Technical colleges and vocational schools need a robot arm on which students learn to program, wire and maintain an industrial robot. Small hobby arms are too weak and coarse, and used factory robots are too heavy and dangerous for a classroom. The product is a table-mounted five-axis educational robot arm with an electric gripper. It picks up and places workpieces in lessons that last all day, indoors at 10 to 40 °C. Students stand beside it, and a school technician services it with hand tools.

The maker is a small builder of teaching equipment with a machine shop. At this volume it can't write off hardened moulds or dies, and two fitters do all the assembly.

| Need | Target or limit |
|---|---|
| Volume | 150 a year |
| Works cost | at most 9,000 euros, without controller |
| Reach, base axis to tool flange | at least 620 mm |
| Payload | 2 kg, on top of the gripper |
| Repeatability | 0.1 mm |
| Travel: base, shoulder, elbow, pitch, roll | at least 240, 130, 180, 170, 540 degrees |
| Speed of base, shoulder and elbow | at least 85 degrees/s |
| Gripper opening | at least 65 mm |
| Mass | at most 45 kg, for two people to lift |
| Table | three M8 bolts on a 240 mm circle; foot within a 370 mm circle |
| Tool flange | ISO 9409-1-31.5-4-M5 |
| Existing controller | 24 V, up to 10 A per motor, with a limit set for each; switched 24 V and 5 V outputs; shorts the motors when it cuts their power; one round 19-pin power plug, one 37-pin D plug for signals |
| Compressed air | two 4 mm lines to the forearm, for users' own tools |
| Power cut or emergency stop | arm and load must not drop |
| Guarding | the drives of the five axes out of reach of fingers |

# The design

**What a stretched arm asks of the shoulder**

The hardest case is the arm held level with a workpiece in the fingers. I divide the reach into 75 mm from base axis to shoulder, 280 mm of upper arm, 230 mm of forearm and 110 mm from wrist to flange: 695 mm. The middle of the grip pads lies about 139 mm further out. The workpiece then loads the shoulder with 2 × 9.81 × 0.759 = 14.9 N m. With the gripper and the links, I estimate 42 N m. The elbow sees roughly 19 N m and the wrist pitch about 7 N m.

Accuracy is the other hard demand. At 780 mm from the shoulder, one arc minute of play moves the fingertips 0.23 mm. An ordinary planetary gearbox has several, so the axes get strain wave gears. I take the flat type, which keeps the joints short.

**Links side by side, not in forks**

A centred arm with forked joints would put the tool in line with the base, but each fork needs two bearing bores in line across a casting. Instead, the upper arm runs beside the shoulder housing and the forearm comes back beside the upper arm. Each main joint is then one bore in one link and one bolted pad on the next. The tool axis ends 44 mm beside the base axis, which the controller corrects. Only the wrist swings in a fork; its near cheek is a screwed plate, so the finished wrist slides in from the side.

**Motors where they help to balance**

The elbow motor with brake and encoder weighs 1.5 kg. At the elbow it would add 1.5 × 9.81 × 0.28 = 4.1 N m to the shoulder. In a tail 192.5 mm behind the shoulder it takes 2.8 N m off. That swing of 7 N m is worth a long timing belt. The pitch motor likewise sits by the elbow and drives the wrist by belt. The roll motor stands on the tool axis and needs no belt.

**Torque and speed**

Base, shoulder and elbow share a size 20 gear of 160:1. Base and elbow have a 0.23 N m, 4,000 rpm motor. With that motor, a 1:1 belt and 70 % efficiency the shoulder would have 26 N m, which is too little. Pulleys of 21 and 32 teeth would give 0.23 × 160 × 32/21 × 0.7 = 39 N m, with 85 N m at peak, and 98 degrees/s. A belt ratio of 1.65 would just hold the 42 N m all day, at 91 degrees/s. Lessons last all day, and brakes at the wrist will add to the load, so the shoulder has a 0.3 N m motor of the same speed, 15 mm longer: 0.3 × 160 × 32/21 × 0.7 = 51 N m, with the current limit keeping the peak at 85. Base and elbow use 18 and 24 teeth: 34 N m and 112 degrees/s. The elbow's gear may bear no more than 40 N m at peak, where 10 A would give 76, so the controller limits that motor to 5.2 A, or 0.266 N m: 0.266 × 160 × 24/18 × 0.7 = 40 N m.

The pitch needs about 7 N m. A standard flat size 14 gear is rated at 5.9 N m, so the pitch takes the long version, rated at 7.8. Its small motor could peak at 0.2 × 100 × 36/20 × 0.6 = 21.6 N m, so the controller limits it to 2.8 A, which gives 13.6 N m against the gear's peak of 13.7. Roll has 5.4 N m; a 2 kg workpiece held 100 mm off centre asks for 2.

**One cartridge design for three joints**

Three different joints would mean three sets of parts and jigs for two fitters. Base, shoulder and elbow therefore share a cartridge: a turned housing, two 40 × 62 × 12 angular contact bearings back to back, an output shaft and the gear. A nut clamps the inner rings against a spacer lapped to the housing's shoulder, which sets the preload without feel or shims. The input shaft has its own two ball bearings, so belt pull stays off the gear. The larger gears that shoulder and base still need will make it two sizes.

Two of the housings are steel C45. The elbow's is aluminium 7075, about 1 kg lighter, which saves the shoulder 2.7 N m. The shoulder's carrier and input shaft are 50 mm longer, to bring its belt under the side cover.

Each link is centred by a 14 mm spigot, clocked by a dowel and clamped by six M6 screws. Their 80 kN would dent the casting under the heads, so a 3 mm steel plate spreads it to just under 80 MPa. Friction at 0.15 on the 13.5 mm screw radius carries 160 N m, nearly twice the peak.

**Castings without hard tools**

The links are closed boxes with bores, pads and bosses. Milling them from solid wastes most of the block; welded boxes distort at the bearing bores; die casting needs tools that 150 a year can't pay for. Sand casting in A356, heat treated to T6, needs only patterns and core boxes. It asks for 1.2 degrees of draft, 2.5 mm of machining stock and walls of about 6 mm. Strength isn't the limit: the peak 85 N m bends the upper arm's open section at about 2 MPa.

Three large covers are cast as well. Two small hollow caps are printed in PA12. Lids, cams and motor plates are laser cut. The wrist and gripper bodies are milled from 6061, because they are small and full of close bores.

**Ends of travel and loss of power**

A cam on each of the first four axes trips a limit switch at either end, then meets a stop. On the main axes the stop lies 12 degrees later; I estimate that the loaded base needs under 11 to halt, which is too close for an estimate. That sum, and those of the shoulder and the pitch, must be done before release, and the speeds limited to suit. The elbow's motor brakes with 0.266 × 160 × 24/18 = 57 N m, since losses only help it to halt, and the load takes 19 of that. I estimate 5.5 kg m² at the elbow, most of it from the motor's rotor and the gear. From 112 degrees/s it would need 16 degrees, so the controller holds the elbow to 90. From there it needs 0.5 × 5.5 × 1.57² / 38 = 0.18 rad, or about 10 degrees. Roll has only a home sensor, since its travel exceeds a turn; the controller limits it and must keep count of the turns.

Spring-applied brakes of 0.5 N m sit on the shoulder and elbow motors. At the shoulder that is 0.5 × 160 × 32/21 = 122 N m, against 42; at the elbow, with 24/18, it is 107 against 19. There is no brake on the pitch.

**A gripper that stays parallel**

An M6 screw of 1 mm lead drives a brass nut, which rocks two pairs of cranks; outer links keep the jaws parallel. With 300 N at the nut, each pad presses with 150 × 12/54 = 33 N. At a friction of 0.8 the two rubber pads hold 53 N, against a 20 N workpiece.

**Cables past the joints**

Leading cables through the joints would need a bore of about 15 mm where the input shaft is 10 mm thick. Three 24 mm conduits bridge the joints outside instead. They carry the power and signal cables and both air lines. A junction board in the shoulder housing, upper arm and forearm gives every lead its own plug, so a motor or joint comes off with its leads.

**Building and servicing**

Cartridges, motors, wrist and gripper are built on benches. The arm then grows from the pedestal upward: turret, base motor, shoulder housing, upper arm, forearm, wrist, cables, covers. Motors slide on slotted plates to tension their belts, and all four screws of the base motor are reached through the lid on top. The gripper slides off its adapter once its plug and two screws are out.

**Check against the brief**

- Volume: met in principle; no part needs a hardened mould or die. Whether two fitters can build three a week has to be timed.
- Cost: not costed; quotes and hours must be summed before release. The common cartridge design, one motor for base and elbow, and sand casting serve it; the larger gears, the stronger shoulder motor and the wrist's brakes add to it.
- Reach: met, 695 mm.
- Payload: by the motors' torque, met at full stretch: about 42 N m against 51 rated. Whether the motor bears that all day in its closed housing at 40 °C is still to be tested. Missed by the gears of shoulder and base. That the size 20 gear bears 42 N m, and 85 N m at peak, is still to be confirmed with its maker. The pitch's long gear, scaled by the cube of the size, predicts only 7.8 × (20/14)³ = 23 N m, and 40 at peak, and a gear that jumps its teeth drops the arm in spite of the motor's brake. So before release the shoulder and base need a larger gear and cartridge, with wider castings round them. The elbow's load of 19 N m keeps within the prediction, but its limit of 40 has no margin, and the jolt of an emergency stop isn't in the sum: the maker must confirm both, or the elbow needs the larger gear too. Lessons should park the arm folded or on its brakes.
- Repeatability: to be tested. One encoder count at the base is about 0.012 mm at the fingertips.
- Travel: met, with 270, 145, 210, 196 and 737 degrees. The elbow's conduit has only about 5 mm to spare, so it should be longer.
- Speed: met; the elbow is slowest, at the 90 degrees/s that the controller allows it.
- Gripper opening: met, 75 mm.
- Mass: to be summed again. The arm as drawn has 38.9 kg by estimate, but the larger gears, cartridges and castings and the wrist's brakes could use up the 6.1 kg to spare.
- Table: met; three M8 on 240 mm, foot 330 mm across.
- Tool flange: met; four M5 on 31.5 mm, round a 20 mm recess.
- Controller: met; 24 V motors rated at 4.5 A or less, and the stronger one at about 0.3/0.23 × 4.5 = 5.9 A, with 17 of 19 power pins and 32 of 37 signal pins used. The wrist's brakes, switched together, take the last two power pins. Whether the controller can keep the roll's count when switched off is a question for the buyer.
- Air: met; two fittings on the forearm.
- Power cut: met at shoulder and elbow, and in the gripper, whose 1 mm lead is too fine for the nut to drive the screw back. Missed at the wrist, which has no brakes: the shorted motors let the hand sink, and an off-centre load turn, slowly. Its two motors need spring-applied brakes before release, in a longer wrist and a forearm with more than the present 2 mm behind the pitch motor; the loads, above all on the pitch gear, then need a new sum.
- Guarding: met; belts and gears are closed in, and the shoulder's vent is a 3 mm slot. Students can still be struck, or caught between the links; a risk assessment must settle what fence, or limits on speed and force, that calls for.
- Temperature: missed at the elbow and the wrist pitch. At 40 °C the elbow's aluminium seats outgrow the bearings by 0.000011 × 62 × 20 = 0.014 mm, and the press is 0.012. The wrist body's seat outgrows the 65 mm pitch bearing by as much, and the press there is only 0.008. All these seats need a tighter fit.

One more weak spot is the 1 mm wall in the wrist body between the pitch bearing's relief and the roll encoder. It carries little, but needs care in milling.

The model that follows still has size 20 gears at the shoulder and base, and no brakes at the wrist.

design.py (build123d, millimetres) builds the pieces and their assembly, and ends with product, the parts list, where each made piece names the folder of its shop programs. Its other words: bodies: what moves as one, the first standing still; joins: how the copies of a body hold; joints: a tree, each at 0 in the pose drawn; stops: copies that meet at the end of a range; loops: pins that close a linkage; couples: gears, screws, belts and cables; cables: drawn only; order: each copy with the way it comes from, and how far; show: about six seconds of the product at work; stands: false if it is held, hung or bolted down; mounted: what a wall, door or bench holds; bends: pressed aside as the other moves; yearly: how many are made in a year; spec: the ratings, loads, sizes and flows of such a product; drives: what moves each axis; tools: tool points with their payload; tolerances: datums, sizes and fits that matter, by piece. Part 1 of 5:

FILE: design.py
"""Five-axis training robot: cast aluminium links, DC servo motors, timing belts and flat strain wave gears, with a servo gripper."""

import functools
import math

from build123d import *


# ---- Axes. Each link lies along its own -x; y runs along axes 2 to 4, away from the shoulder cover.
SHOULDER = (-75, 388)
UPPER_LENGTH, FORE_LENGTH = 280, 230
TOOL_Y = 44
BASE_POSE, SHOULDER_POSE, ELBOW_POSE, PITCH_POSE, ROLL_POSE = -65, 56.5, -45.5, -64, -25
BASE_SWING, SHOULDER_SWING, ELBOW_SWING, PITCH_SWING, ROLL_SWING = 270, 145, 210, 196, 737
SHOULDER_MIDDLE = 42.5

# ---- Shop sizes
DRAFT = 1.2
STOCK = 2.5  # machining allowance on castings
WALL, COVER_WALL = 6, 4
PITCH = {2: 0.4, 3: 0.5, 4: 0.7, 5: 0.8, 6: 1.0}
CLEAR = {2: 2.2, 3: 3.4, 4: 4.5, 5: 5.5, 6: 6.6, 8: 9}
HEAD = {2: (3.8, 1.5), 3: (5.5, 2.5), 4: (7, 3), 5: (8.5, 4), 6: (10, 5)}  # cap screw: head across, key
SLIP, WIDE_SLIP = 0.015, 0.04  # off the radius of a spigot
SNUG, PRESS = 0.004, 0.006  # interference on the radius at a bearing: on a k5 or k6 shaft, and in the seat of a slow one
FLOAT = 0.005  # play on the radius in the H6 seat of a fast bearing, which has clearance C3, and on the g6 journal of a ring that a nut moves
TIGHT = 0.02  # a hole that grips a pin is reamed so much under it
LEAD_IN = 0.5
DOWEL_TRAVEL = 1  # a dowel that only clocks a piece stands in a slot, so much longer than wide

# ---- Joint cartridge of axes 1 to 3, along z from the link's pad toward the pulley
CAM_T = 3
FLANGE_R, FLANGE_FACE, FLANGE_SEAT, FLANGE_PCD = 52, 6, 14, 95
BARREL_R, BARREL_END, CHAMBER_R = 43, 79, 35.5
JOINT_BEARING, JOINT_BEARING_AT = (40, 62, 12), (12, 30)
PILOT_BEARING, INPUT_BEARING = (8, 22, 7), (10, 26, 8)
NUT_R, NUT_PITCH, SEAL_T = 25, 1.5, 5
NUT_RELIEF = (18.8, 10, 13)  # radius, from, to
GEAR = dict(od=70, bore=52, ring=12, gap=1, pcd=60, screw=4, inset=1, shaft=9)
GEAR_BACK, GEAR_AT, GEAR_END = 47, 52, 77
CARRIER_FACE, CARRIER_NOSE, CARRIER_PCD = 84, 88, 78.5
PULLEY_AT, PULLEY_W, BELT_W = 89, 14, 9
SHOULDER_REACH = 50  # the shoulder's carrier and input shaft are so much longer
HUB_PCD, HUB_T, SPIGOT_R, PAD_R, PAD_H = 27, 16, 7, 26, 5
HUB_PLATE_R, HUB_PLATE_T, SPIGOT_L, NOSE_R = 21, 3, 9, 6.75
KEY, KEY_AT, KEY_DEPTH = (3, 14), 64, 1.8
WASHER_T = 0.5
WAVE_WASHER, WAVE_T = (17.3, 21.7, 1), 0.2  # bore, outside, fitted height; strip
WIRE_D, WIRE_ANGLES = 6, (0, 93)
# Radius of the cam; radius, angles and thread of the stops; angles of the limit switches, and of the cam's edge at the end of the range
SWITCHES = dict(rim=39, stop_r=37, stops=(0,), thread=(6, 14), limit=22, edge=20)
HOME_ANGLE, SWITCH_OUT, SWITCH_HOLES, SENSOR_HOLES, SWITCH_H, SENSOR_EAR = 70, 5.5, 3.25, 6.5, 5.8, 2.5
BASE_CLOCK, ARM_CLOCK = -25, -46  # where the switches of a cartridge stand

# ---- Motors and belts
MOTOR_R, MOTOR_L, MOTOR_PCD, MOTOR_PILOT_R, MOTOR_SHAFT_R, MOTOR_FLAT = 33, 60, 48, 15, 4, 3.3
SHOULDER_MOTOR_L = 75  # the shoulder's stronger motor is longer
BASE_PLATE_END, BASE_EAR, BASE_EAR_SLOT = 36, (10, 46.5), 41  # the base motor's plate; half length and half width at its ears
SPACER_FLATS, SPACER_STUD, SPACER_THREAD = 8, 10, 13
BRAKE_L, BRAKE_PCD, ENCODER_L, ENCODER_PCD = 16, 46, 10, 32
MOTOR_PLATE, MOTOR_PLATE_T, MOTOR_SLOTS, MOTOR_PULLEY_AT = (88, 74), 4, (34, 30), 5
SMALL_R, SMALL_L, SMALL_FLANGE, SMALL_FLANGE_T, SMALL_HOLES, SMALL_ENCODER, SMALL_PILOT_R = 20, 30, 48, 3, 20, (15, 7), 8
SMALL_PLATE, SMALL_PLATE_T, SMALL_SLOTS, SMALL_SHAFT_L = (84, 62), 3, (33, 25), 19
HTD = dict(pitch=5, under=0.57, groove=3.2, deep=2.1, back=1.7, belt=BELT_W, wide=PULLEY_W, flange=1.5, screw=4)
T25 = dict(pitch=2.5, under=0.27, groove=1.5, deep=0.9, back=0.6, belt=6, wide=8.5, flange=0.75, screw=3)
TEETH = {"base": (18, 24), "shoulder": (21, 32), "elbow": (18, 24), "pitch": (20, 36)}
BASE_MOTOR_X, SHOULDER_MOTOR, ELBOW_MOTOR_X, PITCH_MOTOR_X = 110, (157, 362), 192.5, 5

# ---- Pedestal, with +x toward its socket box
FOOT_R, FOOT_T, FOOT_PCD, COLUMN_R, SEAM_Z = 165, 18, 240, 60.5, 192
BASE_PAD_Z = 190
BOX_X, BOX_HALF, BOX_TOP = 95, 47, 102  # socket box
SOCKET_PLATE, SOCKET_PLATE_T, SOCKET_PLATE_Z, SOCKET_SCREWS, SOCKET_WINDOW = (88, 60), 5, 70, (39, 22), (68, 46)
# The round plug's coupling ring, shell 16, turns beside the D plug's hood
POWER_AT, POWER_HOLES, POWER_R, SIGNAL_AT, SIGNAL_HOLES = -13, 12.3, 11.1, 14, 31.75
SIGNAL_SHELL, SIGNAL_PLAY = (57.7, 10.7), 0.35  # rear shell of a DC-37 to IEC 60807-3, and the room round it in the plate
AIR_THREAD, AIR_BARB, AIR_INLETS = 6, 5, [(-25, -16), (-25, -2)]
EARTH_SEAT_D, EARTH_SEAT_DEPTH = 14, 1.5  # spot face under the earth screw

# ---- Turret and shoulder housing
TURRET_TOP, TURRET_HALF, TURRET_BACK = 295, 53.5, (158, 215)
TURRET_FLOOR, TURRET_LEDGE, SEAT_T = 200, 274, 18
TURRET_BOLTS = [(x, y) for x in (36, 167) for y in (-39, 39)]
TURRET_DOWELS, DOWEL_DEPTH = [(TURRET_BOLTS[-1][0], y) for y in (-47.5, 47.5)], 7  # in the roots of the rear bolts' lugs
HOUSING = [(-58, TURRET_TOP), (230, TURRET_TOP), (273, 370), (248, 426), (-58, 426)]
HOUSING_HALF, HOUSING_FACE, HOUSING_CHAMFER, HOUSING_FLOOR, HOUSING_LEDGE = 80, -64, 14, 304, -52
DRUM_R, CAP_R, CAP_Y, SHOULDER_PAD_Y = 64, 57, -100, 82
PANEL, PANEL_Y = [(-58, 322), (225, 322), (260, 383), (37, 383), (-52, 441)], -85
HOUSING_SCREWS = [(-4, 384), (225, 384)]
VENT, VENT_AT = (46, 3), (-18, 302)
LID, LID_X, LID_Z, LID_T = (178, 110), 97, 421.5, 2.5
LID_SCREWS = [(15, -46), (15, 46), (178, -20), (178, 20)]
TOP_WINDOW, FLOOR_WINDOW, BELT_WINDOW = (22, 120, 47), (46, 148, 47.5), (-54, 70, 26)  # from, to, half width
TRUNK_HOLE, TRUNK_HOLE_D, SWITCH_HOLE, SWITCH_HOLE_D = (174, 0), 24, (18, 44), 10  # ways through the housing's floor, far from the base belt

# ---- Upper arm
ARM_HALF, BOSS_HALF, HUB_R, ARM_CHAMFER = 49, 52.5, 57.5, 9
ARM_NEAR, ARM_FACE, ARM_FAR, ARM_CAP_Y = 112, 173, 194, 201
BOSS, TAIL_END, ELBOW_PAD_Y = (-60, 146), 268, 85
HOOD_FROM, HOOD_HALF, HOOD_Y = 52, 45, 286
ARM_SCREWS, TAIL_SCREW = [(x, z) for x in (-200, 20) for z in (-31, 31)], (254, 0)
OCHRE_SCREWS, OCHRE_Y, OCHRE_WINDOW = [(-211, -22), (-211, 22), (-137, 0)], 88, (-186, 0)
OCHRE = [(-223, -39.5, 12), (-123, -12, 15), (-123, 12, 15), (-223, 39.5, 12)]
EARTH_SCREW = (-131, -21)

# ---- Forearm
FORE_HALF, REAR_HALF, REAR_END, WRIST_R, WRIST_CAP_R = 47, 54, 85, 49, 44
FORE_NEAR, FORE_FACE, FORE_FAR, RAISED_Y, WRIST_CAP_Y = -2, 18, 79, -9, -6
FORK_X, CHEEK_Y, CHEEK_PAD_Y, FORE_WIRE = -174, 71, 80, (-155, 0)
PITCH_SWITCHES = dict(rim=29, stop_r=25.5, stops=(-10, 10), thread=(4, CHEEK_PAD_Y - CHEEK_Y), limit=25, edge=22.5)  # as SWITCHES; the stops' threads run through the cheek
REAR = [(-52, -FORE_HALF + 2), (-32, -REAR_HALF), (REAR_END, -REAR_HALF, 18), (REAR_END, REAR_HALF, 18), (-32, REAR_HALF), (-52, FORE_HALF - 2)]
FORE_SCREWS, FORE_SCREW_Y, FORE_COUNTERBORE = [(x, z) for x in (-179, 59) for z in (-20, 20)], 2, 8.5
BELT_WAY, BELT_WAY_Y = (-205, -30, 14.8, 7.5), 1  # from, to, half width, corner; floor
DISC_R, DISC_T, DISC_SCREWS = 26, 1.5, [(0, -20.5), (0, 20.5)]
PITCH_PLATE_Y, PITCH_PLATE_SCREWS, PITCH_PLATE_DOWELS = 11, [(x, z) for x in (-164, -140) for z in (-30, 30)], [(-152, -30), (-152, 30)]
FAR_CAP_Y, FAR_CAP_R = 99, 42
FAR_CAP_SCREWS = [(-FORE_LENGTH - 18, -31), (-FORE_LENGTH - 18, 31), (-140, 0)]

# ---- Wrist, along z from the pitch axis; x is its top, y = 0 its middle
SMALL_GEAR = dict(od=50, bore=37, ring=5, gap=0.5, pcd=44, screw=3, inset=0, shaft=6)
PITCH_GEAR = dict(SMALL_GEAR, ring=8.5, gap=1)  # the long type of the same size
ROLL_HUB, ROLL_HUB_SCREW, PITCH_HUB = (7.5, 15), 12.5, (3.7, 18.5)  # radius and end of the wave generators' hubs
WRIST_HALF, WRIST_HUB_R, BLOCK_TOP, BLOCK_UNDER, BLOCK_END = 25, 42, 25, -40, 67
PITCH_BEARING, PITCH_BEARING_Y, PITCH_GEAR_Y, PITCH_WEB_Y = (50, 65, 7), 20, 26, (44, 51.5)
PITCH_RELIEF_D, PITCH_RELIEF_Y = 60, PITCH_BEARING_Y + PITCH_BEARING[2] + 0.5  # clears the pitch bearing's inner ring
STUB_BEARING, STUB_R, STUB_Y, STUB_PCD, CAM_PCD = (25, 37, 7), 37, 66, 66, 18.5
PITCH_INPUT_BEARING, PITCH_INPUT_Y, PITCH_PILOT_BEARING, PITCH_PULLEY_Y = (6, 15, 5), 14, (5, 13, 4), 2
SMALL_WAVE_WASHER = (9.8, 12.8, 0.8)
ROLL_R, LOBE_X, LOBE_R, ROLL_FACE, ROLL_FLOOR, ROLL_END, TOOL_Z = 40, 29, 18, 74, 89.5, 107.5, 110
LOBE_BACK, LOBE_WALL, ROLL_COVER_T, ROLL_EDGE = 72, 3.5, 1.5, 0.5
ROLL_CHAMBER_R, ROLL_GEAR_CLOCK, ROLL_BEARING, ROLL_BEARING_AT = 32, 15, (35, 44, 5), (90, 97)
ROLL_SCREWS = [(x, y) for x in (-18, 18) for y in (-31.2, 31.2)]
ROLL_FLANGE_R, ROLL_FLANGE_T, ROLL_LIP, ROLL_DOWEL = 27, 2.5, 1.5, (-13, 0)
FLAG_R, FLAG_DISC_R, FLAG_T, SENSOR_Z, SENSOR_POCKET = 31, 19.3, 0.5, 98, (25.5, 39, 10.5, 3.2)
GROOVE_R, GROOVE_W, HOME_WIRE, HOME_WIRE_D, HOME_SLOT = 27, 3, (-35, 9), 5.5, (6, 14)  # the way of the roll sensor's lead
BODY_WIRE, MOTOR_WIRE, STUB_GROMMET = (-28.5, 9), (0, 13), (10.2, 12)
TOOL_R, TOOL_T, TOOL_PCD, TOOL_RECESS = 20, 7, 31.5, (10, 3)  # ISO 9409-1-31.5-4-M5

# ---- Gripper, along z from the tool flange; the fingers open along y
GRIP_HALF, CHEEK_IN, GRIP_BASE, PIVOT_Z, BRIDGE_Z, BRIDGE_T = 26.5, 20, 10, 24, 33, 3
OUTER_PIVOT, INNER_PIVOT, LINK, LINK_POSE, LINK_SHUT, LINK_OPEN = 30, 19, 54, -13, -15.5, 25.2
LINK_HALF, LINK_SHEET, LINK_WEB, INNER_T, PIN_D = 29, 2, 6, 3, 3
ADAPTER_R, ADAPTER_END, COLLAR_R, FRAME_Z, ADAPTER_SCREW_Z = 22, 11.5, 25, 2, 7.5
GUARD, GUARD_T, GUARD_SCREWS = [(14, 14, 2), (14, 30, 4), (4.5, 68, 2)], 1.5, [(-7, 20), (7, 20)]
CORD_Z, CORD_GROMMET = 52, (3.6, 6)
CRANK_PIN, CRANK_SET, CROSSHEAD, LEAD = 7, 4.8, (32.8, 21, 9), 1
JAW_BAR, JAW_IN, FINGER_IN, FINGER_T, FINGER_END = (6, 13), -15, -15.5, 11, 83
FINGER_SCREWS = [(-8, 18.5), (8, 18.5)]
FINGER_PAD, FINGER_PAD_T, TOE_IN = (16, 40), 1.5, 0.35  # the pads lean in by the angle that the pins' play lets the jaws splay
GRIP_MOTOR_R, GRIP_MOTOR_L, GRIP_MOTOR_HOLES = 15, 44, [(-11, 0), (11, 0)]
BRIDGE, BRIDGE_SCREWS = (52.8, 20), [(-23.25, 0), (23.25, 0)]

# ---- Junction board and fittings
BOARD, BOARD_T, BOARD_HOLES, BOARD_POST = (70, 50), 1.6, (31, 21), 8
SOCKETS = {"J1": ("Trunk header", -29, 0, 90), "J2": ("Supply header", -11.5, 17, 0), "J3": ("Motor header", 7, 17, 0), "J4": ("Motor header", 18.5, 17, 0), "J5": ("Brake header", 29.5, 9, 90),
           "J6": ("Encoder header", -20, -20, 180), "J7": ("Encoder header", 4.5, -20, 180), "J8": ("Home header", -11.5, -20, 180), "J9": ("Home header", 13, -20, 180),
           "J10": ("Limit header", -4.5, -20, 180), "J11": ("Limit header", 20, -20, 180), "J12": ("Gripper header", 30, -9, 90)}
# Each header: length, width, and height with its plug; the plugs of the small ones pass the wire holes and the wrist's stub
HEADERS = {"Trunk header": (28, 8.5, 14), "Supply header": (23.7, 8.5, 14), "Motor header": (9.6, 5.8, 16), "Brake header": (5.9, 4.5, 8), "Encoder header": (7, 3.6, 6.3), "Home header": (5, 3.6, 6.3),
           "Limit header": (4, 3.6, 6.3), "Gripper header": (6, 3.6, 6.3)}
POWER_PINS = {"J2": (6, 3.96, 1.7), "J3": (2, 3, 1), "J4": (2, 3, 1)}  # count, pitch, hole
TRUNK_CLIP, LEAD_CLIP, CORD_CLIP, CLIP_T, CLIP_POST = (11, 12.5, 10, 4), (6.5, 10, 10, 4), (3.5, 7, 8, 3), 1, 6  # bore, from screw to cable, width, screw
CONDUIT_D, FITTING_D, FITTING_PITCH, FITTING_L, LONG_FITTING_L, FITTING_THREAD, ELBOW_FITTING = 24, 20, 1.5, 30, 52, 9, (22, 36)


# ---- Sketches and features that many pieces share
def lean(depth):
    return depth * math.tan(math.radians(DRAFT))


def polar(r, angle, across=0):
    c, s = math.cos(math.radians(angle)), math.sin(math.radians(angle))
    return (r * c - across * s, r * s + across * c)


def ring(count, pcd, first=0):
    return [polar(pcd / 2, first + 360 * k / count) for k in range(count)]


def corners(half, centre=(0, 0)):
    return [(centre[0] + i * half[0], centre[1] + j * half[1]) for i in (-1, 1) for j in (-1, 1)]


def oblong(x0, x1, half, r=0, middle=0):
    return [(x0, middle - half, r), (x1, middle - half, r), (x1, middle + half, r), (x0, middle + half, r)]


def level(z):
    """A level plane; depths run down from it."""
    return Plane.XY.offset(z)


def side(y):
    """An upright plane with (x, z) on it; depths run from it toward +y."""
    return Plane.XZ.offset(-y)


def across(x):
    """An upright plane with (y, z) on it; depths run from it toward -x."""
    return Plane.YZ.offset(x)


def along_y(x=0, z=0, y=0):
    """A frame whose z runs along +y."""
    return Plane((x, y, z), (1, 0, 0), (0, 1, 0))


def against_y(x=0, z=0, y=0):
    """A frame whose z runs along -y."""
    return Plane((x, y, z), (1, 0, 0), (0, -1, 0))


def outline(points, on=Plane.XY, inset=0):
    """A sketch through corners (x, y) or (x, y, radius), anticlockwise. inset moves all edges, or each, inward."""
    count, spots = len(points), [Vector(p[0], p[1]) for p in points]
    insets = inset if isinstance(inset, (tuple, list)) else [inset] * count
    ways = [(spots[(k + 1) % count] - spots[k]).normalized() for k in range(count)]
    moved, radii = [], []
    for k, point in enumerate(points):
        bend = ways[k - 1].cross(ways[k]).Z
        moved.append(spots[k] + (ways[k] * insets[k - 1] - ways[k - 1] * insets[k]) / bend if inset else spots[k])
        radii.append(max(point[2] - math.copysign(1, bend) * min(insets[k - 1], insets[k]), 0.5) if point[2:] and point[2] else 0)
    with BuildSketch(on) as sketch:
        Polygon(*[(p.X, p.Y) for p in moved], align=None)
        for spot, radius in zip(moved, radii):
            if radius:
                fillet(sketch.vertices().sort_by_distance(spot)[0], radius)
    return sketch.sketch


def chamfered(points):
    """A turned profile, with each (r, z, chamfer) opened into two corners."""
    out = []
    for k, point in enumerate(points):
        here = Vector(point[0], point[1])
        ends = [here + (Vector(p[0], p[1]) - here).normalized() * point[2] for p in (points[k - 1], points[(k + 1) % len(points)])] if point[2:] else [here]
        out += [(p.X, p.Y) for p in ends]
    return out


def revolved(points, on=Plane.XY, mode=Mode.ADD):
    """Revolves corners (r, z) or (r, z, radius) about the plane's z."""
    revolve(outline(points, Plane(on.origin, on.x_dir, -on.y_dir)), Axis(on.origin, on.z_dir), mode=mode)


def turned(points, on=Plane.XY, mode=Mode.ADD):
    revolved(chamfered(points), on, mode)


def tube(inner, outer, start, end, edge=0.3):
    return [(inner, start, edge), (outer, start, edge), (outer, end, edge), (inner, end, edge)] if edge else [(inner, start), (outer, start), (outer, end), (inner, end)]


def drafted(points, plane, stations, mode=Mode.ADD):
    """Lofts an outline through (place, inset) stations: walls with draft, and their chamfers."""
    loft([outline(points, plane(place), inset) for place, inset in stations], ruled=True, mode=mode)


def rounded_floor(place, inset, radius):
    """Stations that end a drafted room in a broken corner; radius is negative if the room runs toward lower places."""
    grown = lambda more: [i + more for i in inset] if isinstance(inset, (tuple, list)) else inset + more
    return [(place - radius, inset), (place - 0.3 * radius, grown(0.3 * abs(radius))), (place, grown(abs(radius)))]


def holes(on, spots, d, depth, mode=Mode.SUBTRACT):
    """Round holes, or posts, that run depth from the plane against its normal (with it, if negative)."""
    with Locations(on), Locations(*spots):
        Cylinder(d / 2, abs(depth), align=(Align.CENTER, Align.CENTER, Align.MAX if depth > 0 else Align.MIN), mode=mode)


def tapped(on, spots, d, depth):
    """Blind threads, drilled three pitches deeper."""
    holes(on, spots, d, depth)
    holes(on, spots, d - PITCH[d], depth + math.copysign(3 * PITCH[d], depth))


def bore(on, spot, d, depth):
    """A bore with a lead-in chamfer at its mouth."""
    way = -math.copysign(1, depth)
    turned([(0, 0), (d / 2 + LEAD_IN, 0), (d / 2, way * LEAD_IN), (d / 2, -depth), (0, -depth)], on.shift_origin(on.from_local_coords((*spot, 0))), Mode.SUBTRACT)


def countersunk(on, spots, d, depth):
    holes(on, spots, CLEAR[d], depth)
    way = math.copysign(1, depth)
    for x, y in spots:
        revolved([(0, 0), (0, -way * 1.12 * d), (1.12 * d, 0)], on.shift_origin(on.from_local_coords((x, y, 0))), Mode.SUBTRACT)


def dowel_slot(on, spot, d, centre=(0, 0)):
    """A slot that fits a dowel across, and points at the dowel or spigot which centres the piece."""
    run = Vector(*spot) - Vector(*centre)
    with BuildSketch(on) as sketch, Locations(spot):
        SlotCenterToCenter(DOWEL_TRAVEL, d + 2 * SLIP, rotation=math.degrees(math.atan2(run.Y, run.X)))
    return sketch.sketch


def lug(on, spot, root, radius, depth, mode=Mode.SUBTRACT):
    """A round-ended lug from a wall at root out to a screw at spot. It is left out of a core, or added to a casting."""
    run = Vector(*root) - Vector(*spot)
    with BuildSketch(on) as sketch:
        with Locations((Vector(*spot) + run / 2)):
            SlotCenterToCenter(run.length, 2 * radius, rotation=math.degrees(math.atan2(run.Y, run.X)))
    extrude(sketch.sketch, -depth, mode=mode)


def switch_spots(layout):
    """Where the screws of the stops, the limit switches and the home sensor stand round a cam."""
    stops = [polar(layout["stop_r"], angle) for angle in layout["stops"]]
    limits = [polar(layout["rim"] + SWITCH_OUT, way * layout["limit"], k * SWITCH_HOLES) for way in (-1, 1) for k in (-1, 1)]
    return stops, limits, [polar(layout["rim"] + 3.5, HOME_ANGLE, k * SENSOR_HOLES) for k in (-1, 1)]


def switch_holes(face, layout):
    stops, limits, home = switch_spots(layout)
    tapped(face, stops, layout["thread"][0], -layout["thread"][1])
    tapped(face, limits + home, 2, -5)


def cartridge_seat(joint, mouth):
    """The bore, the recess and the holes that take a joint cartridge; mouth is where the casting's lip ends."""
    at = Plane(joint)
    turned([(0, mouth - 2 * STOCK), (FLANGE_R + 11, mouth - 2 * STOCK), (FLANGE_R + 11, mouth), (0, mouth)], at, Mode.SUBTRACT)
    holes(at.offset(mouth), [(0, 0)], 2 * FLANGE_R + 1, mouth - FLANGE_SEAT)
    bore(at.offset(FLANGE_SEAT), (0, 0), 2 * BARREL_R, -SEAT_T - 1)
    tapped(at.offset(FLANGE_SEAT), FLANGE_SCREWS, 5, -13)
    holes(at.offset(FLANGE_SEAT), WIRE_HOLES, WIRE_D, -SEAT_T - 1)


def link_hub(output):
    """The pad, the pilot bore and the holes by which a link is bolted to an output shaft."""
    at = Plane(output)
    holes(at, [(0, 0)], 2 * PAD_R + 6, -2 * STOCK)
    holes(at.offset(-HUB_T), [(0, 0)], 2 * HUB_PLATE_R + 2, 2 * STOCK)
    bore(at, (0, 0), 2 * SPIGOT_R, HUB_T)
    holes(at, HUB_SCREWS, CLEAR[6], HUB_T)
    bore(at, HUB_DOWEL[0], 4, HUB_T)


def board_posts(board):
    """Four posts under a junction board, left out of the core."""
    for x, y in corners(BOARD_HOLES):
        revolved([(0, -BOARD_POST - 1), (6, -BOARD_POST - 1), (4.5, 0), (0, 0)], Plane(board * Pos(x, y)), Mode.SUBTRACT)


def clip_posts(clips):
    """A post under each cable clip, left out of the core."""
    for clip in clips:
        revolved([(0, -CLIP_POST - 1), (6, -CLIP_POST - 1), (5, 0), (0, 0)], Plane(clip), Mode.SUBTRACT)


def clip_holes(clips):
    for clip in clips:
        tapped(Plane(clip), [(0, 0)], 4, 7.5)


FLANGE_SCREWS = ring(5, FLANGE_PCD, 36)
WIRE_HOLES = [polar(FLANGE_PCD / 2, angle) for angle in WIRE_ANGLES]
HUB_SCREWS, HUB_DOWEL = ring(6, HUB_PCD, 30), ring(1, HUB_PCD)
RING_SCREWS, CARRIER_SCREWS, SMALL_RING_SCREWS = ring(6, GEAR["pcd"]), ring(6, CARRIER_PCD, 30), ring(6, SMALL_GEAR["pcd"])
FOOT_BOLTS = ring(3, FOOT_PCD)
# The base motor's four screws lie under the lid, in front of the shoulder motor
BASE_SLOTS = corners(MOTOR_SLOTS)[:2] + [(0, -BASE_EAR_SLOT), (0, BASE_EAR_SLOT)]
BASE_MOTOR_SCREWS = [(BASE_MOTOR_X + x, y) for x, y in BASE_SLOTS]
BASE_SEAT, BASE_EAR_SEAT = oblong(BASE_MOTOR_X - 47, BASE_MOTOR_X + 47, 40, 8), oblong(BASE_MOTOR_X - BASE_EAR[0] - 8, BASE_MOTOR_X + BASE_EAR[0] + 8, BASE_EAR[1] + 1.8, 7.5)

# ---- Where the links stand
PEDESTAL = Rot(0, 0, -BASE_POSE)
UPPER = Pos(SHOULDER[0], 0, SHOULDER[1]) * Rot(0, SHOULDER_POSE, 0)
FORE = UPPER * Pos(-UPPER_LENGTH, 0, 0) * Rot(0, ELBOW_POSE, 0)
WRIST = FORE * Pos(-FORE_LENGTH, TOOL_Y, 0) * Rot(0, PITCH_POSE - 90, 0)
ROLL = WRIST * Rot(0, 0, ROLL_POSE)
GRIP = ROLL * Pos(0, 0, TOOL_Z)

# Each cartridge, and its output shaft with the cam's middle along x
JOINTS = [Pos(0, 0, BASE_PAD_Z) * Rot(0, 0, BASE_CLOCK), against_y(*SHOULDER, SHOULDER_PAD_Y).location * Rot(0, 0, ARM_CLOCK), UPPER * along_y(-UPPER_LENGTH, 0, ELBOW_PAD_Y).location * Rot(0, 0, ARM_CLOCK)]
OUTPUTS = [joint * Rot(0, 0, 180 + turn) for joint, turn in zip(JOINTS, (-BASE_POSE, SHOULDER_MIDDLE - SHOULDER_POSE, ELBOW_POSE))]
PITCH_CAM = against_y(-FORE_LENGTH, 0, CHEEK_PAD_Y + FLANGE_FACE).location

# Conduit fittings, square to the drafted walls, and boards, each in its link's own frame
BACK_SLOPE = math.degrees(math.atan2(TURRET_BACK[1] - TURRET_BACK[0], TURRET_TOP - SEAM_Z - 1))
BOX_FITTING = Pos(76, BOX_HALF - lean(49 - FOOT_T), 49) * Rot(DRAFT - 90, 0, 0)
BOX_EARTH = Pos(74, lean(76 - FOOT_T) - BOX_HALF, 76) * Rot(90 - DRAFT, 0, 0)
EARTH_SEAT = BOX_EARTH * Pos(0, 0, -EARTH_SEAT_DEPTH)
BACK_FITTING = Pos(TURRET_BACK[1], 0, TURRET_TOP) * Rot(0, 90 + BACK_SLOPE, 0) * Pos(38, 0, 0)
SIDE_FITTING = Pos(168, TURRET_HALF - lean(TURRET_TOP - 252), 252) * Rot(-90 - DRAFT, 0, 0) * Rot(0, 0, 180)
UNDER_FITTING = Pos(31, 112, lean(ARM_FACE - 112) - BOSS_HALF) * Rot(180 - DRAFT, 0, 0)
OVER_FITTING = Pos(-225, 142, ARM_HALF - lean(ARM_FACE - 142)) * Rot(DRAFT, 0, 0)
FORE_FITTING = Pos(34, 50, REAR_HALF - lean(50 - FORE_FACE)) * Rot(-DRAFT, 0, 0)
AIR_FITTINGS = [Pos(-103, y, FORE_HALF - lean(y - FORE_FACE)) * Rot(-DRAFT, 0, 0) for y in (34, 54)]
GRIP_SOCKET, GRIP_PLUG_L = along_y(-112, -30, FORE_FAR).location, 20
HOUSING_BOARD = against_y(70, 362, HOUSING_HALF - WALL - 1 - BOARD_POST).location
ARM_BOARD = along_y(90, 0, SHOULDER_PAD_Y + PAD_H + WALL + BOARD_POST).location
FORE_BOARD = against_y(-72, 0, FORE_FAR - WALL - BOARD_POST).location * Rot(0, 0, 180)

# Cable clips, on the wall that lies furthest from each link's belt
HOUSING_CLIPS = [against_y(140, 316, HOUSING_HALF - WALL - 1 - CLIP_POST).location * Rot(0, 0, 90)]
ARM_CLIPS = [along_y(x, z, ARM_NEAR + WALL + CLIP_POST).location * Rot(0, 0, 90) for x, z in ((-150, 22), (-85, 22), (176, 24), (209, 24))]
FORE_CLIPS = [against_y(x, z, FORE_FAR - WALL - CLIP_POST).location * Rot(0, 0, -90) for x, z in ((-12, 39), (-128, 10))]


# Each has a block (its outside as cast) and a room (its core); the piece is the one less the other, machined.
@functools.cache
def pedestal_block():
    with BuildPart() as part:
        revolved([(0, -STOCK), (FOOT_R, -STOCK), (FOOT_R - lean(FOOT_T + STOCK), FOOT_T, 1.5), (140, FOOT_T + 0.5), (138, FOOT_T + 2.5), (COLUMN_R + lean(SEAM_Z - 36), 36, 14),
                  (COLUMN_R, SEAM_Z + STOCK), (0, SEAM_Z + STOCK)])
        drafted(oblong(30, BOX_X + 4, BOX_HALF, 6), level, [(FOOT_T, 0), (BOX_TOP - 3, lean(BOX_TOP - 3 - FOOT_T)), (BOX_TOP, lean(BOX_TOP - FOOT_T) + 3)])
    return part.part


@functools.cache
def pedestal_room():
    roof = BASE_PAD_Z - HUB_T - STOCK
    with BuildPart() as part:
        revolved([(0, -STOCK), (108, -STOCK), (104, 12, 6), (53, 23, 14), (50, roof, 8), (0, roof)])
        drafted(oblong(25, BOX_X - 9, SOCKET_WINDOW[0] / 2 + 2, 6), level, [(8, 0), *rounded_floor(BOX_TOP - 9, lean(80), 3)])
    return part.part


def make_pedestal():
    """Foot and column; three M8 bolts on a 240 circle hold it to the table."""
    with BuildPart() as part:
        add(pedestal_block())
        add(pedestal_room(), mode=Mode.SUBTRACT)
        split(bisect_by=level(0), keep=Keep.TOP)
        split(bisect_by=level(SEAM_Z), keep=Keep.BOTTOM)
        revolved(tube(PAD_R, FLANGE_R + 0.5, BASE_PAD_Z - PAD_H, SEAM_Z, 0), mode=Mode.SUBTRACT)
        link_hub(PEDESTAL.inverse() * OUTPUTS[0])
        holes(level(FOOT_T + 12), FOOT_BOLTS, CLEAR[8], FOOT_T + 12)
        holes(level(FOOT_T + 12), FOOT_BOLTS, 18, 16)
        extrude(outline(oblong(-60, 60, 45, middle=SOCKET_PLATE_Z + 12), across(BOX_X)), 10, mode=Mode.SUBTRACT)
        extrude(outline(oblong(-SOCKET_WINDOW[0] / 2, SOCKET_WINDOW[0] / 2, SOCKET_WINDOW[1] / 2, 6, SOCKET_PLATE_Z - 2), across(BOX_X)), -16, mode=Mode.SUBTRACT)
        tapped(across(BOX_X), corners(SOCKET_SCREWS, (0, SOCKET_PLATE_Z)), 4, 9)
        holes(Plane(BOX_FITTING), [(0, 0)], FITTING_D, 14)
        holes(Plane(BOX_EARTH), [(0, 0)], 5, 14)
        holes(Plane(EARTH_SEAT), [(0, 0)], EARTH_SEAT_D, -2 * EARTH_SEAT_DEPTH)
    return part.part


def turret_back(inset):
    """The sloping back wall's outer face, moved inward."""
    return Plane(BACK_FITTING).offset(-inset)


@functools.cache
def turret_block():
    top, bottom = TURRET_TOP + STOCK, SEAM_Z + 1
    with BuildPart() as part:
        drafted(oblong(0, TURRET_BACK[1] + 20, TURRET_HALF), level, [(top, -lean(STOCK)), (bottom + 1, lean(TURRET_TOP - bottom - 1))])
        split(bisect_by=turret_back(0), keep=Keep.BOTTOM)
        chamfer(part.faces().sort_by(Axis.X)[-1].edges().sort_by(SortBy.LENGTH)[-2:], 4)
        revolved([(0, bottom - STOCK), (COLUMN_R - 1, bottom - STOCK), (COLUMN_R - 0.5, bottom), (COLUMN_R, bottom + 1), (COLUMN_R + lean(top - bottom), top), (0, top)])
    return part.part


@functools.cache
def turret_room():
    top, seat = TURRET_TOP + STOCK, BASE_PAD_Z + FLANGE_SEAT + SEAT_T
    with BuildPart() as part:
        drafted(oblong(62, TURRET_BACK[1] + 20, TURRET_HALF - 7, 10), level, [(top, 0), *rounded_floor(TURRET_FLOOR + 1, lean(94), -4)])
        split(bisect_by=turret_back(7), keep=Keep.BOTTOM)
        drafted(oblong(0, 90, TURRET_HALF - 7.5, 10), level, [(top, 0), *rounded_floor(seat, lean(72), -3)])
        revolved([(0, SEAM_Z + 1 - STOCK), (BARREL_R - 4, SEAM_Z + 1 - STOCK), (BARREL_R - 3, seat), (54, seat, 3), (55.5, top), (0, top)])
        for x, y in BASE_MOTOR_SCREWS:
            lug(level(TURRET_LEDGE + STOCK), (x, y), (x, math.copysign(TURRET_HALF, y)), 6, 20)
        for x, y in TURRET_BOLTS:
            lug(level(top), (x, y), (x, y * 1.4), 8, 22)
    return part.part


def make_turret():
    """Turns on the pedestal; holds the first cartridge, and the base motor in its box."""
    with BuildPart() as part:
        add(turret_block())
        add(turret_room(), mode=Mode.SUBTRACT)
        split(bisect_by=level(TURRET_TOP), keep=Keep.BOTTOM)
        cartridge_seat(JOINTS[0], SEAM_Z + 1 - BASE_PAD_Z)
        extrude(outline(BASE_SEAT, level(TURRET_LEDGE)), 2 * STOCK, mode=Mode.SUBTRACT)
        extrude(outline(BASE_EAR_SEAT, level(TURRET_LEDGE)), TURRET_TOP - TURRET_LEDGE, mode=Mode.SUBTRACT)
        tapped(level(TURRET_LEDGE), BASE_MOTOR_SCREWS, 5, 12)
        tapped(level(TURRET_TOP), TURRET_BOLTS, 6, 13)
        holes(level(TURRET_TOP), TURRET_DOWELS, 4 - TIGHT, DOWEL_DEPTH)
        for fitting in (BACK_FITTING, SIDE_FITTING):
            holes(Plane(fitting), [(0, 0)], FITTING_D, 10)
    return part.part


def housing_insets(all_round, bottom=0, top=0, slant=0):
    """How far the five edges of the shoulder's outline move in: bottom, lower back, upper back, top, front."""
    return [all_round + bottom, all_round, all_round + slant, all_round + slant + top, all_round]


@functools.cache
def housing_block():
    face, edge, deep = HOUSING_FACE - STOCK, HOUSING_HALF - HOUSING_CHAMFER, HOUSING_HALF - HOUSING_FACE
    under = -STOCK - lean(deep)
    with BuildPart() as part:
        drafted(HOUSING, side, [(face, housing_insets(-lean(STOCK), under)), (edge, housing_insets(lean(edge - HOUSING_FACE), under)), (HOUSING_HALF, housing_insets(lean(deep), under, slant=HOUSING_CHAMFER))])
        revolved([(0, face), (DRUM_R, face), (DRUM_R - lean(deep + 8), SHOULDER_PAD_Y + 3 + STOCK), (0, SHOULDER_PAD_Y + 3 + STOCK)], along_y(*SHOULDER))
    return part.part


@functools.cache
def housing_room():
    face, far, seat = HOUSING_FACE - STOCK, HOUSING_HALF - WALL - 1, SHOULDER_PAD_Y - FLANGE_SEAT - SEAT_T
    with BuildPart() as part:
        walls = lambda y, slant=0: housing_insets(7 + lean(y - HOUSING_FACE), 3, 3, slant)
        drafted([(x, z, 16) for x, z in HOUSING], side, [(face, walls(face)), (far - 9, walls(far - 9)), (far, walls(far + 60, 8))])
        revolved([(0, seat), (DRUM_R, seat), (DRUM_R, far + 1), (0, far + 1)], along_y(*SHOULDER), Mode.SUBTRACT)
        revolved([(0, face), (DRUM_R - 7, face), (DRUM_R - 7 - lean(seat - face), seat, 3), (BARREL_R - 3, seat), (BARREL_R - 4, SHOULDER_PAD_Y + 3 + STOCK), (0, SHOULDER_PAD_Y + 3 + STOCK)], along_y(*SHOULDER))
        for x, z in corners(MOTOR_SLOTS, SHOULDER_MOTOR):
            lug(side(HOUSING_LEDGE - STOCK), (x, z), (x, z + math.copysign(30, z - SHOULDER_MOTOR[1])), 7, 20)
        for x, z in HOUSING_SCREWS:
            lug(side(HOUSING_LEDGE - 3), (x, z), (x, z + 36), 7, 13)
        holes(side(face), HOUSING_SCREWS, 14, 15)
        board_posts(HOUSING_BOARD)
        clip_posts(HOUSING_CLIPS)
    return part.part


def housing_slot():
    return dowel_slot(level(TURRET_TOP), TURRET_DOWELS[1], 4, TURRET_DOWELS[0])


def make_shoulder_housing():
    """Bolted on the turret; holds the second cartridge in its drum, and the shoulder motor in its back. The base belt is tensioned and changed through its lid and floor; the vent opens into the belt's window."""
    with BuildPart() as part:
        add(housing_block())
        add(housing_room(), mode=Mode.SUBTRACT)
        split(bisect_by=side(HOUSING_FACE), keep=Keep.BOTTOM)
        split(bisect_by=level(TURRET_TOP), keep=Keep.TOP)
        cartridge_seat(JOINTS[1], -3)
        extrude(outline(oblong(SHOULDER_MOTOR[0] - 47, SHOULDER_MOTOR[0] + 47, 40, 8, SHOULDER_MOTOR[1]), side(HOUSING_LEDGE)), 2 * STOCK, mode=Mode.SUBTRACT)
        tapped(side(HOUSING_LEDGE), corners(MOTOR_SLOTS, SHOULDER_MOTOR), 5, 12)
        tapped(side(HOUSING_FACE), HOUSING_SCREWS, 5, 13)
        tapped(Plane(HOUSING_BOARD), corners(BOARD_HOLES), 3, 8)
        clip_holes(HOUSING_CLIPS)
        for window in (FLOOR_WINDOW, BELT_WINDOW):
            extrude(outline(oblong(*window, 10), level(TURRET_TOP)), 14, mode=Mode.SUBTRACT)
        holes(level(TURRET_TOP), [TRUNK_HOLE], TRUNK_HOLE_D, -14)
        holes(level(TURRET_TOP), [SWITCH_HOLE], SWITCH_HOLE_D, -14)
        holes(level(TURRET_TOP), TURRET_BOLTS, CLEAR[6], -14)
        holes(level(TURRET_TOP), TURRET_DOWELS[:1], 4, -DOWEL_DEPTH)
        extrude(housing_slot(), DOWEL_DEPTH, mode=Mode.SUBTRACT)
        extrude(outline(oblong(LID_X - LID[0] / 2, LID_X + LID[0] / 2, LID[1] / 2, 10), level(LID_Z), -0.5), 6, mode=Mode.SUBTRACT)
        extrude(outline(oblong(*TOP_WINDOW, 8), level(LID_Z)), -10, mode=Mode.SUBTRACT)
        holes(level(LID_Z), TURRET_BOLTS, 13, LID_Z - HOUSING_FLOOR)
        holes(level(LID_Z), LID_SCREWS, 4, 10)
        extrude(outline(oblong(VENT_AT[0] - VENT[0] / 2, VENT_AT[0] + VENT[0] / 2, VENT[1] / 2, 1.45, VENT_AT[1]), across(HOUSING[0][0])), 5, mode=Mode.SUBTRACT)
    return part.part


@functools.cache
def shoulder_cover_block():
    face, near = HOUSING_FACE + STOCK, -HOUSING_HALF
    with BuildPart() as part:
        drafted(HOUSING, side, [(face, housing_insets(-lean(STOCK))), (near + HOUSING_CHAMFER, housing_insets(lean(2))), (near, housing_insets(lean(16), slant=HOUSING_CHAMFER))])
        back_chamfer = Plane(part.faces().sort_by_distance((255, near + 7, 395))[0])
        drafted(PANEL, side, [(near + HOUSING_CHAMFER, [-2.5, -2, -7.5, -4.5, 0.5]), (near + 4, [-2, -1.5, -7, -4, 1]), (PANEL_Y, [2.5, 3, 9, 5, 1.5])])
        split(bisect_by=back_chamfer, keep=Keep.BOTTOM)
        revolved([(0, CAP_Y), (CAP_R, CAP_Y), (DRUM_R - 0.5, CAP_Y + 7), (DRUM_R + 0.2, face), (0, face)], along_y(*SHOULDER))
    return part.part


@functools.cache
def shoulder_cover_room():
    face, near = HOUSING_FACE + STOCK, COVER_WALL - HOUSING_HALF
    with BuildPart() as part:
        drafted([(x, z, 10) for x, z in HOUSING], side, [(face, housing_insets(5)), (HOUSING_FACE - 1, housing_insets(5.3)), (near, housing_insets(6, slant=10.5))])
        revolved([(0, CAP_Y + 5), (DRUM_R - 6, CAP_Y + 5, 6), (DRUM_R - 5, face), (0, face)], along_y(*SHOULDER))
        for x, z in HOUSING_SCREWS:
            revolved([(0, CAP_Y), (8.5, CAP_Y), (7, face), (0, face)], along_y(x, z), Mode.SUBTRACT)
    return part.part


def make_shoulder_cover():
    """Closes the shoulder housing over its belt."""
    with BuildPart() as part:
        add(shoulder_cover_block())
        add(shoulder_cover_room(), mode=Mode.SUBTRACT)
        split(bisect_by=side(HOUSING_FACE), keep=Keep.TOP)
        holes(side(HOUSING_FACE), HOUSING_SCREWS, CLEAR[5], -25)
        holes(side(HOUSING_FACE - 9), HOUSING_SCREWS, 11, -16)
    return part.part


ARM = oblong(-UPPER_LENGTH, 0, ARM_HALF)
TAIL = [(BOSS[0], -BOSS_HALF, 14), (TAIL_END, -BOSS_HALF, 18), (TAIL_END, BOSS_HALF, 18), (BOSS[0], BOSS_HALF, 14)]
ELBOW_MOTOR_SCREWS = corners(MOTOR_SLOTS, (ELBOW_MOTOR_X, 0))


@functools.cache
def upper_arm_block():
    face, near = ARM_FACE + STOCK, SHOULDER_PAD_Y + PAD_H
    down_to = lambda y: [(face, -lean(STOCK)), (y + ARM_CHAMFER, lean(ARM_FACE - y - ARM_CHAMFER)), (y, lean(ARM_FACE - y) + ARM_CHAMFER)]
    with BuildPart() as part:
        drafted(ARM, side, down_to(ARM_NEAR))
        drafted([(100, -BOSS_HALF), *TAIL[1:3], (100, BOSS_HALF)], side, down_to(ARM_NEAR))
        drafted([TAIL[0], (BOSS[1], -BOSS_HALF), (BOSS[1], BOSS_HALF), TAIL[3]], side, down_to(near))
        revolved([(0, ELBOW_PAD_Y - 3 - STOCK), (HUB_R - lean(96), ELBOW_PAD_Y - 3 - STOCK), (HUB_R, face), (0, face)], along_y(-UPPER_LENGTH))
        revolved([(0, SHOULDER_PAD_Y - STOCK), (PAD_R - 1, SHOULDER_PAD_Y - STOCK), (PAD_R + 1, near), (0, near)], along_y())
    return part.part


@functools.cache
def upper_arm_room():
    face, near, seat = ARM_FACE + STOCK, SHOULDER_PAD_Y + PAD_H, ELBOW_PAD_Y + FLANGE_SEAT + SEAT_T
    down_to = lambda y, wall: [(face, wall), *rounded_floor(y + WALL, wall + lean(face - y - 14), -8)]
    with BuildPart() as part:
        drafted(oblong(-UPPER_LENGTH, 20, ARM_HALF), side, down_to(ARM_NEAR, WALL))
        drafted([(100, -BOSS_HALF), *TAIL[1:3], (100, BOSS_HALF)], side, down_to(ARM_NEAR, WALL + 0.5))
        drafted(oblong(*BOSS, BOSS_HALF, 18), side, down_to(near, WALL))
        revolved([(0, ELBOW_PAD_Y - 3 - STOCK), (BARREL_R - 4, ELBOW_PAD_Y - 3 - STOCK), (BARREL_R - 3, seat), (HUB_R - WALL - 1.2, seat, 3), (HUB_R - WALL, face), (0, face)], along_y(-UPPER_LENGTH))
        revolved([(0, near), (PAD_R + 6, near), (PAD_R - 2, SHOULDER_PAD_Y + HUB_T + STOCK), (0, SHOULDER_PAD_Y + HUB_T + STOCK)], along_y(), Mode.SUBTRACT)
        for x, z in ARM_SCREWS + ELBOW_MOTOR_SCREWS:
            lug(side(face), (x, z), (x, z * 1.6), 7, -23)
        lug(side(face), TAIL_SCREW, (TAIL_END, 0), 8, ARM_NEAR - face)
        board_posts(ARM_BOARD)
        clip_posts(ARM_CLIPS)
    return part.part


def make_upper_arm():
    """Bolted to the shoulder's output; holds the third cartridge in its hub, and the elbow motor on its tail."""
    with BuildPart() as part:
        add(upper_arm_block())
        add(upper_arm_room(), mode=Mode.SUBTRACT)
        split(bisect_by=side(ARM_FACE), keep=Keep.TOP)
        cartridge_seat(UPPER.inverse() * JOINTS[2], -3)
        link_hub(UPPER.inverse() * OUTPUTS[1])
        tapped(side(ARM_FACE), ARM_SCREWS + ELBOW_MOTOR_SCREWS, 5, -15)
        tapped(Plane(ARM_BOARD), corners(BOARD_HOLES), 3, 8)
        clip_holes(ARM_CLIPS)
        holes(side(ARM_FACE), [TAIL_SCREW], CLEAR[5], -21)
        holes(side(ARM_NEAR), [TAIL_SCREW], 10, ARM_FACE - ARM_NEAR - 20)
        holes(side(ARM_NEAR), OCHRE_SCREWS + [EARTH_SCREW], 5, WALL + 1)
        holes(side(ARM_NEAR), [OCHRE_WINDOW], 30, WALL + 1)
        for fitting in (UNDER_FITTING, OVER_FITTING):
            holes(Plane(fitting), [(0, 0)], FITTING_D, WALL + 1.5)
    return part.part


HOOD = oblong(HOOD_FROM, TAIL_END, HOOD_HALF, 18)


def hood_insets(all_round, ramp):
    return [all_round, all_round, all_round, all_round + ramp]

@functools.cache
def arm_cover_block():
    face = ARM_FACE - STOCK
    up = [(face, -lean(STOCK)), (ARM_FAR - ARM_CHAMFER, lean(ARM_FAR - ARM_CHAMFER - ARM_FACE)), (ARM_FAR, lean(ARM_FAR - ARM_FACE) + ARM_CHAMFER)]
    with BuildPart() as part:
        drafted(ARM, side, up)
        drafted(TAIL, side, up)
        drafted(HOOD, side, [(ARM_FACE + 2, hood_insets(0, 0)), (HOOD_Y - 8, hood_insets(lean(103), 72)), (HOOD_Y, hood_insets(8 + lean(111), 72))])
        revolved([(0, face), (HUB_R + 0.1, face), (HUB_R - 0.5, ARM_CAP_Y - 6), (HUB_R - 6.5, ARM_CAP_Y), (0, ARM_CAP_Y)], along_y(-UPPER_LENGTH))
    return part.part


@functools.cache
def arm_cover_room():
    face = ARM_FACE - STOCK
    up = [(face, COVER_WALL + 0.5), (ARM_FAR - ARM_CHAMFER - 2, COVER_WALL + 0.8), (ARM_FAR - COVER_WALL, COVER_WALL + 7.5)]
    with BuildPart() as part:
        drafted(ARM, side, up)
        drafted(TAIL, side, up)
        drafted(HOOD, side, [(face, hood_insets(5, -2)), (HOOD_Y - 10, hood_insets(5 + lean(104), 72)), (HOOD_Y - 5, hood_insets(10 + lean(108), 72))])
        revolved([(0, face), (HUB_R - 4.5, face), (HUB_R - 5.2, ARM_CAP_Y - COVER_WALL, 7), (0, ARM_CAP_Y - COVER_WALL)], along_y(-UPPER_LENGTH))
        for x, z in ARM_SCREWS:
            revolved([(0, face), (7, face), (8, ARM_FAR), (0, ARM_FAR)], along_y(x, z), Mode.SUBTRACT)
        lug(side(face), TAIL_SCREW, (TAIL_END, 0), 6, 22)
    return part.part


def make_arm_cover():
    """Closes the upper arm's far side over its belt, with a hood over the elbow motor."""
    with BuildPart() as part:
        add(arm_cover_block())
        add(arm_cover_room(), mode=Mode.SUBTRACT)
        split(bisect_by=side(ARM_FACE), keep=Keep.BOTTOM)
        holes(side(ARM_FACE), ARM_SCREWS, CLEAR[5], ARM_FAR - ARM_FACE)
        holes(side(ARM_FACE + 9), ARM_SCREWS, 10, ARM_FAR - ARM_FACE - 9)
        tapped(side(ARM_FACE), [TAIL_SCREW], 5, 12)
    return part.part


PITCH_MOTOR_SCREWS = corners(SMALL_SLOTS, (PITCH_MOTOR_X, 0))
STUB_SEAT = STUB_BEARING[1] - 2 * PRESS
FAR_CAP = [(-FORE_LENGTH, -32), (-132, -14, 12), (-132, 14, 12), (-FORE_LENGTH, 32)]


@functools.cache
def forearm_block():
    face, pad = FORE_FACE - STOCK, CHEEK_PAD_Y + STOCK
    out = [(face, -lean(STOCK)), (FORE_FAR - 6, lean(FORE_FAR - 6 - FORE_FACE)), (FORE_FAR, lean(FORE_FAR - FORE_FACE) + 6)]
    with BuildPart() as part:
        drafted(oblong(-FORE_LENGTH - 7, 0, FORE_HALF), side, out)
        drafted(REAR, side, out)
        revolved([(0, face), (WRIST_R + 0.1, face), (WRIST_R - lean(60), FORE_FAR - 2), (FAR_CAP_R + 1, pad), (0, pad)], along_y(-FORE_LENGTH))
        drafted(FAR_CAP, side, [(FORE_FAR - 1, -3), (pad, -1)])
        revolved([(0, FORE_FAR), (PAD_R + 1, FORE_FAR), (PAD_R - 1, ELBOW_PAD_Y + STOCK), (0, ELBOW_PAD_Y + STOCK)], along_y())
    return part.part


@functools.cache
def forearm_room():
    face, floor = FORE_FACE - STOCK, FORE_FAR - WALL
    out = lambda wall: [(face, wall), *rounded_floor(floor, wall + lean(52), 5)]
    with BuildPart() as part:
        drafted(oblong(FORK_X + 2, 0, FORE_HALF, 14), side, out(WALL))
        drafted(REAR, side, out(WALL))
        revolved([(0, ELBOW_PAD_Y - HUB_T - STOCK), (PAD_R - 2, ELBOW_PAD_Y - HUB_T - STOCK), (PAD_R + 4, floor + 1), (0, floor + 1)], along_y(), Mode.SUBTRACT)
        for x, z in PITCH_MOTOR_SCREWS:
            lug(side(face), (x, z), (x, z * 2.1), 6, 20)
        for x, z in FORE_SCREWS[2:]:
            lug(side(face), (x, z), (REAR_END, z), 6, 20)
        for x, z in PITCH_PLATE_SCREWS[2:]:
            lug(side(face), (x, z * 1.2), (FORK_X, z * 1.2), 12, 20)
        board_posts(FORE_BOARD)
        clip_posts(FORE_CLIPS)
    return part.part


@functools.cache
def forearm_fork():
    """The core that leaves the wrist's room in front of the far cheek."""
    with BuildPart() as part:
        drafted(oblong(-FORE_LENGTH - WRIST_R - 12, FORK_X, WRIST_R + 12, 5), side, [(FORE_FACE - STOCK, 0), *rounded_floor(CHEEK_Y, lean(52), 2)])
    return part.part


def make_forearm():
    """Bolted to the elbow's output; holds the pitch motor, and ends in the far cheek of the wrist's fork."""
    wrist = [(-FORE_LENGTH, 0)]
    with BuildPart() as part:
        add(forearm_block())
        add([forearm_room(), forearm_fork()], mode=Mode.SUBTRACT)
        split(bisect_by=side(FORE_FACE), keep=Keep.BOTTOM)
        extrude(outline(oblong(-300, -120, 60), side(CHEEK_PAD_Y)), -2 * STOCK, mode=Mode.SUBTRACT)
        link_hub(FORE.inverse() * OUTPUTS[2])
        bore(side(CHEEK_Y), wrist[0], STUB_SEAT, STUB_BEARING[2])
        holes(side(CHEEK_Y), wrist, 32, CHEEK_PAD_Y - CHEEK_Y)
        switch_holes(Plane(PITCH_CAM).offset(FLANGE_FACE), PITCH_SWITCHES)
        holes(side(CHEEK_PAD_Y), [FORE_WIRE], 14, -WALL - 3)
        holes(side(CHEEK_PAD_Y), FAR_CAP_SCREWS, 3, CHEEK_Y - CHEEK_PAD_Y)
        tapped(side(FORE_FACE), PITCH_PLATE_SCREWS + PITCH_MOTOR_SCREWS + FORE_SCREWS[2:], 4, 11)
        holes(side(FORE_FACE), PITCH_PLATE_DOWELS, 4 - TIGHT, 7)
        tapped(Plane(FORE_BOARD), corners(BOARD_HOLES), 3, 8)
        clip_holes(FORE_CLIPS)
        holes(Plane(FORE_FITTING), [(0, 0)], FITTING_D, WALL + 1.5)
        holes(Plane(GRIP_SOCKET), [(0, 0)], 8, WALL + 1.5)
        for fitting in AIR_FITTINGS:
            holes(Plane(fitting), [(0, 0)], 5, WALL + 1.5)
    return part.part


RAISED_END = 58
RAISED = [*REAR[:2], (RAISED_END, -REAR_HALF), (RAISED_END, REAR_HALF), *REAR[4:]]


@functools.cache
def forearm_cover_block():
    face = FORE_FACE + STOCK
    with BuildPart() as part:
        drafted(oblong(-FORE_LENGTH - 7, 0, FORE_HALF), side, [(face, -lean(STOCK)), (FORE_NEAR + 9, lean(11)), (FORE_NEAR, lean(20) + 9)])
        drafted(REAR, side, [(face, -lean(STOCK)), (FORE_NEAR + 11, lean(9)), (FORE_NEAR, [lean(9) + i for i in (7.7, 11, 14, 11, 7.7, 7.7)])])
        drafted(RAISED, side, [(FORE_NEAR + 3, [lean(9) + i for i in (5.6, 8, 6, 8, 5.6, 1)]), (RAISED_Y, [lean(9) + i for i in (12.6, 18, 13, 18, 12.6, 10)])])
        revolved([(0, WRIST_CAP_Y), (WRIST_CAP_R, WRIST_CAP_Y), (WRIST_R - 0.4, WRIST_CAP_Y + 5), (WRIST_R + 0.1, face), (0, face)], along_y(-FORE_LENGTH))
    return part.part


@functools.cache
def forearm_cover_room():
    face, floor = FORE_FACE + STOCK, FORE_NEAR + COVER_WALL
    with BuildPart() as part:
        drafted(oblong(-FORE_LENGTH - 7, 0, FORE_HALF), side, [(face, COVER_WALL), (floor + 6.5, COVER_WALL + 0.5), (floor, COVER_WALL + 7)])
        drafted(REAR, side, [(face, COVER_WALL + 0.5), (floor + 9, COVER_WALL + 1), (floor, [12, 13.5, 16, 13.5, 12, 12])])
        drafted(oblong(REAR[0][0], RAISED_END, REAR_HALF), side, [(floor + 1, [15, 11, 15, 9]), (RAISED_Y + COVER_WALL + 1, [21, 17, 21, 15])])
        revolved([(0, WRIST_CAP_Y + COVER_WALL), (WRIST_R - 5, WRIST_CAP_Y + COVER_WALL, 5), (WRIST_R - COVER_WALL, face), (0, face)], along_y(-FORE_LENGTH))
        for x, z in FORE_SCREWS:
            top = face if x > 0 else PITCH_PLATE_Y + STOCK
            revolved([(0, WRIST_CAP_Y), (6.4, WRIST_CAP_Y), (5.8, top), (0, top)], along_y(x, z), Mode.SUBTRACT)
    return part.part


def make_forearm_cover():
    """Closes the forearm over the pitch belt, whose way is milled in the floor and between the front bosses."""
    with BuildPart() as part:
        add(forearm_cover_block())
        add(forearm_cover_room(), mode=Mode.SUBTRACT)
        split(bisect_by=side(FORE_FACE), keep=Keep.TOP)
        holes(side(PITCH_PLATE_Y), FORE_SCREWS[:2], 14, 2 * STOCK)
        holes(side(FORE_NEAR), FORE_SCREWS, CLEAR[4], FORE_FACE - FORE_NEAR)
        holes(side(FORE_SCREW_Y), FORE_SCREWS, FORE_COUNTERBORE, -9)
        extrude(outline(oblong(*BELT_WAY), side(FORE_FACE)), FORE_FACE - BELT_WAY_Y, mode=Mode.SUBTRACT)
        holes(side(RAISED_Y), [(0, 0)], 32, COVER_WALL + 2)
        holes(side(RAISED_Y), DISC_SCREWS, 3, COVER_WALL + 2)
    return part.part


# ---- Covers and plates
def make_ochre_cover():
    """Covers the hand hole through which the harness is led to the elbow's conduit."""
    with BuildPart() as part:
        extrude(outline(OCHRE, side(ARM_NEAR)), ARM_NEAR - OCHRE_Y)
        fillet(part.faces().sort_by(Axis.Y)[0].edges(), 4)
        extrude(outline(OCHRE, side(ARM_NEAR), 2.5), ARM_NEAR - OCHRE_Y - 3, mode=Mode.SUBTRACT)
        holes(side(ARM_NEAR), OCHRE_SCREWS, 15, OCHRE_Y - ARM_NEAR + 2, Mode.ADD)
        holes(side(OCHRE_Y), OCHRE_SCREWS, CLEAR[5], ARM_NEAR - OCHRE_Y)
        holes(side(OCHRE_Y), OCHRE_SCREWS, 10.5, 10)
    return part.part
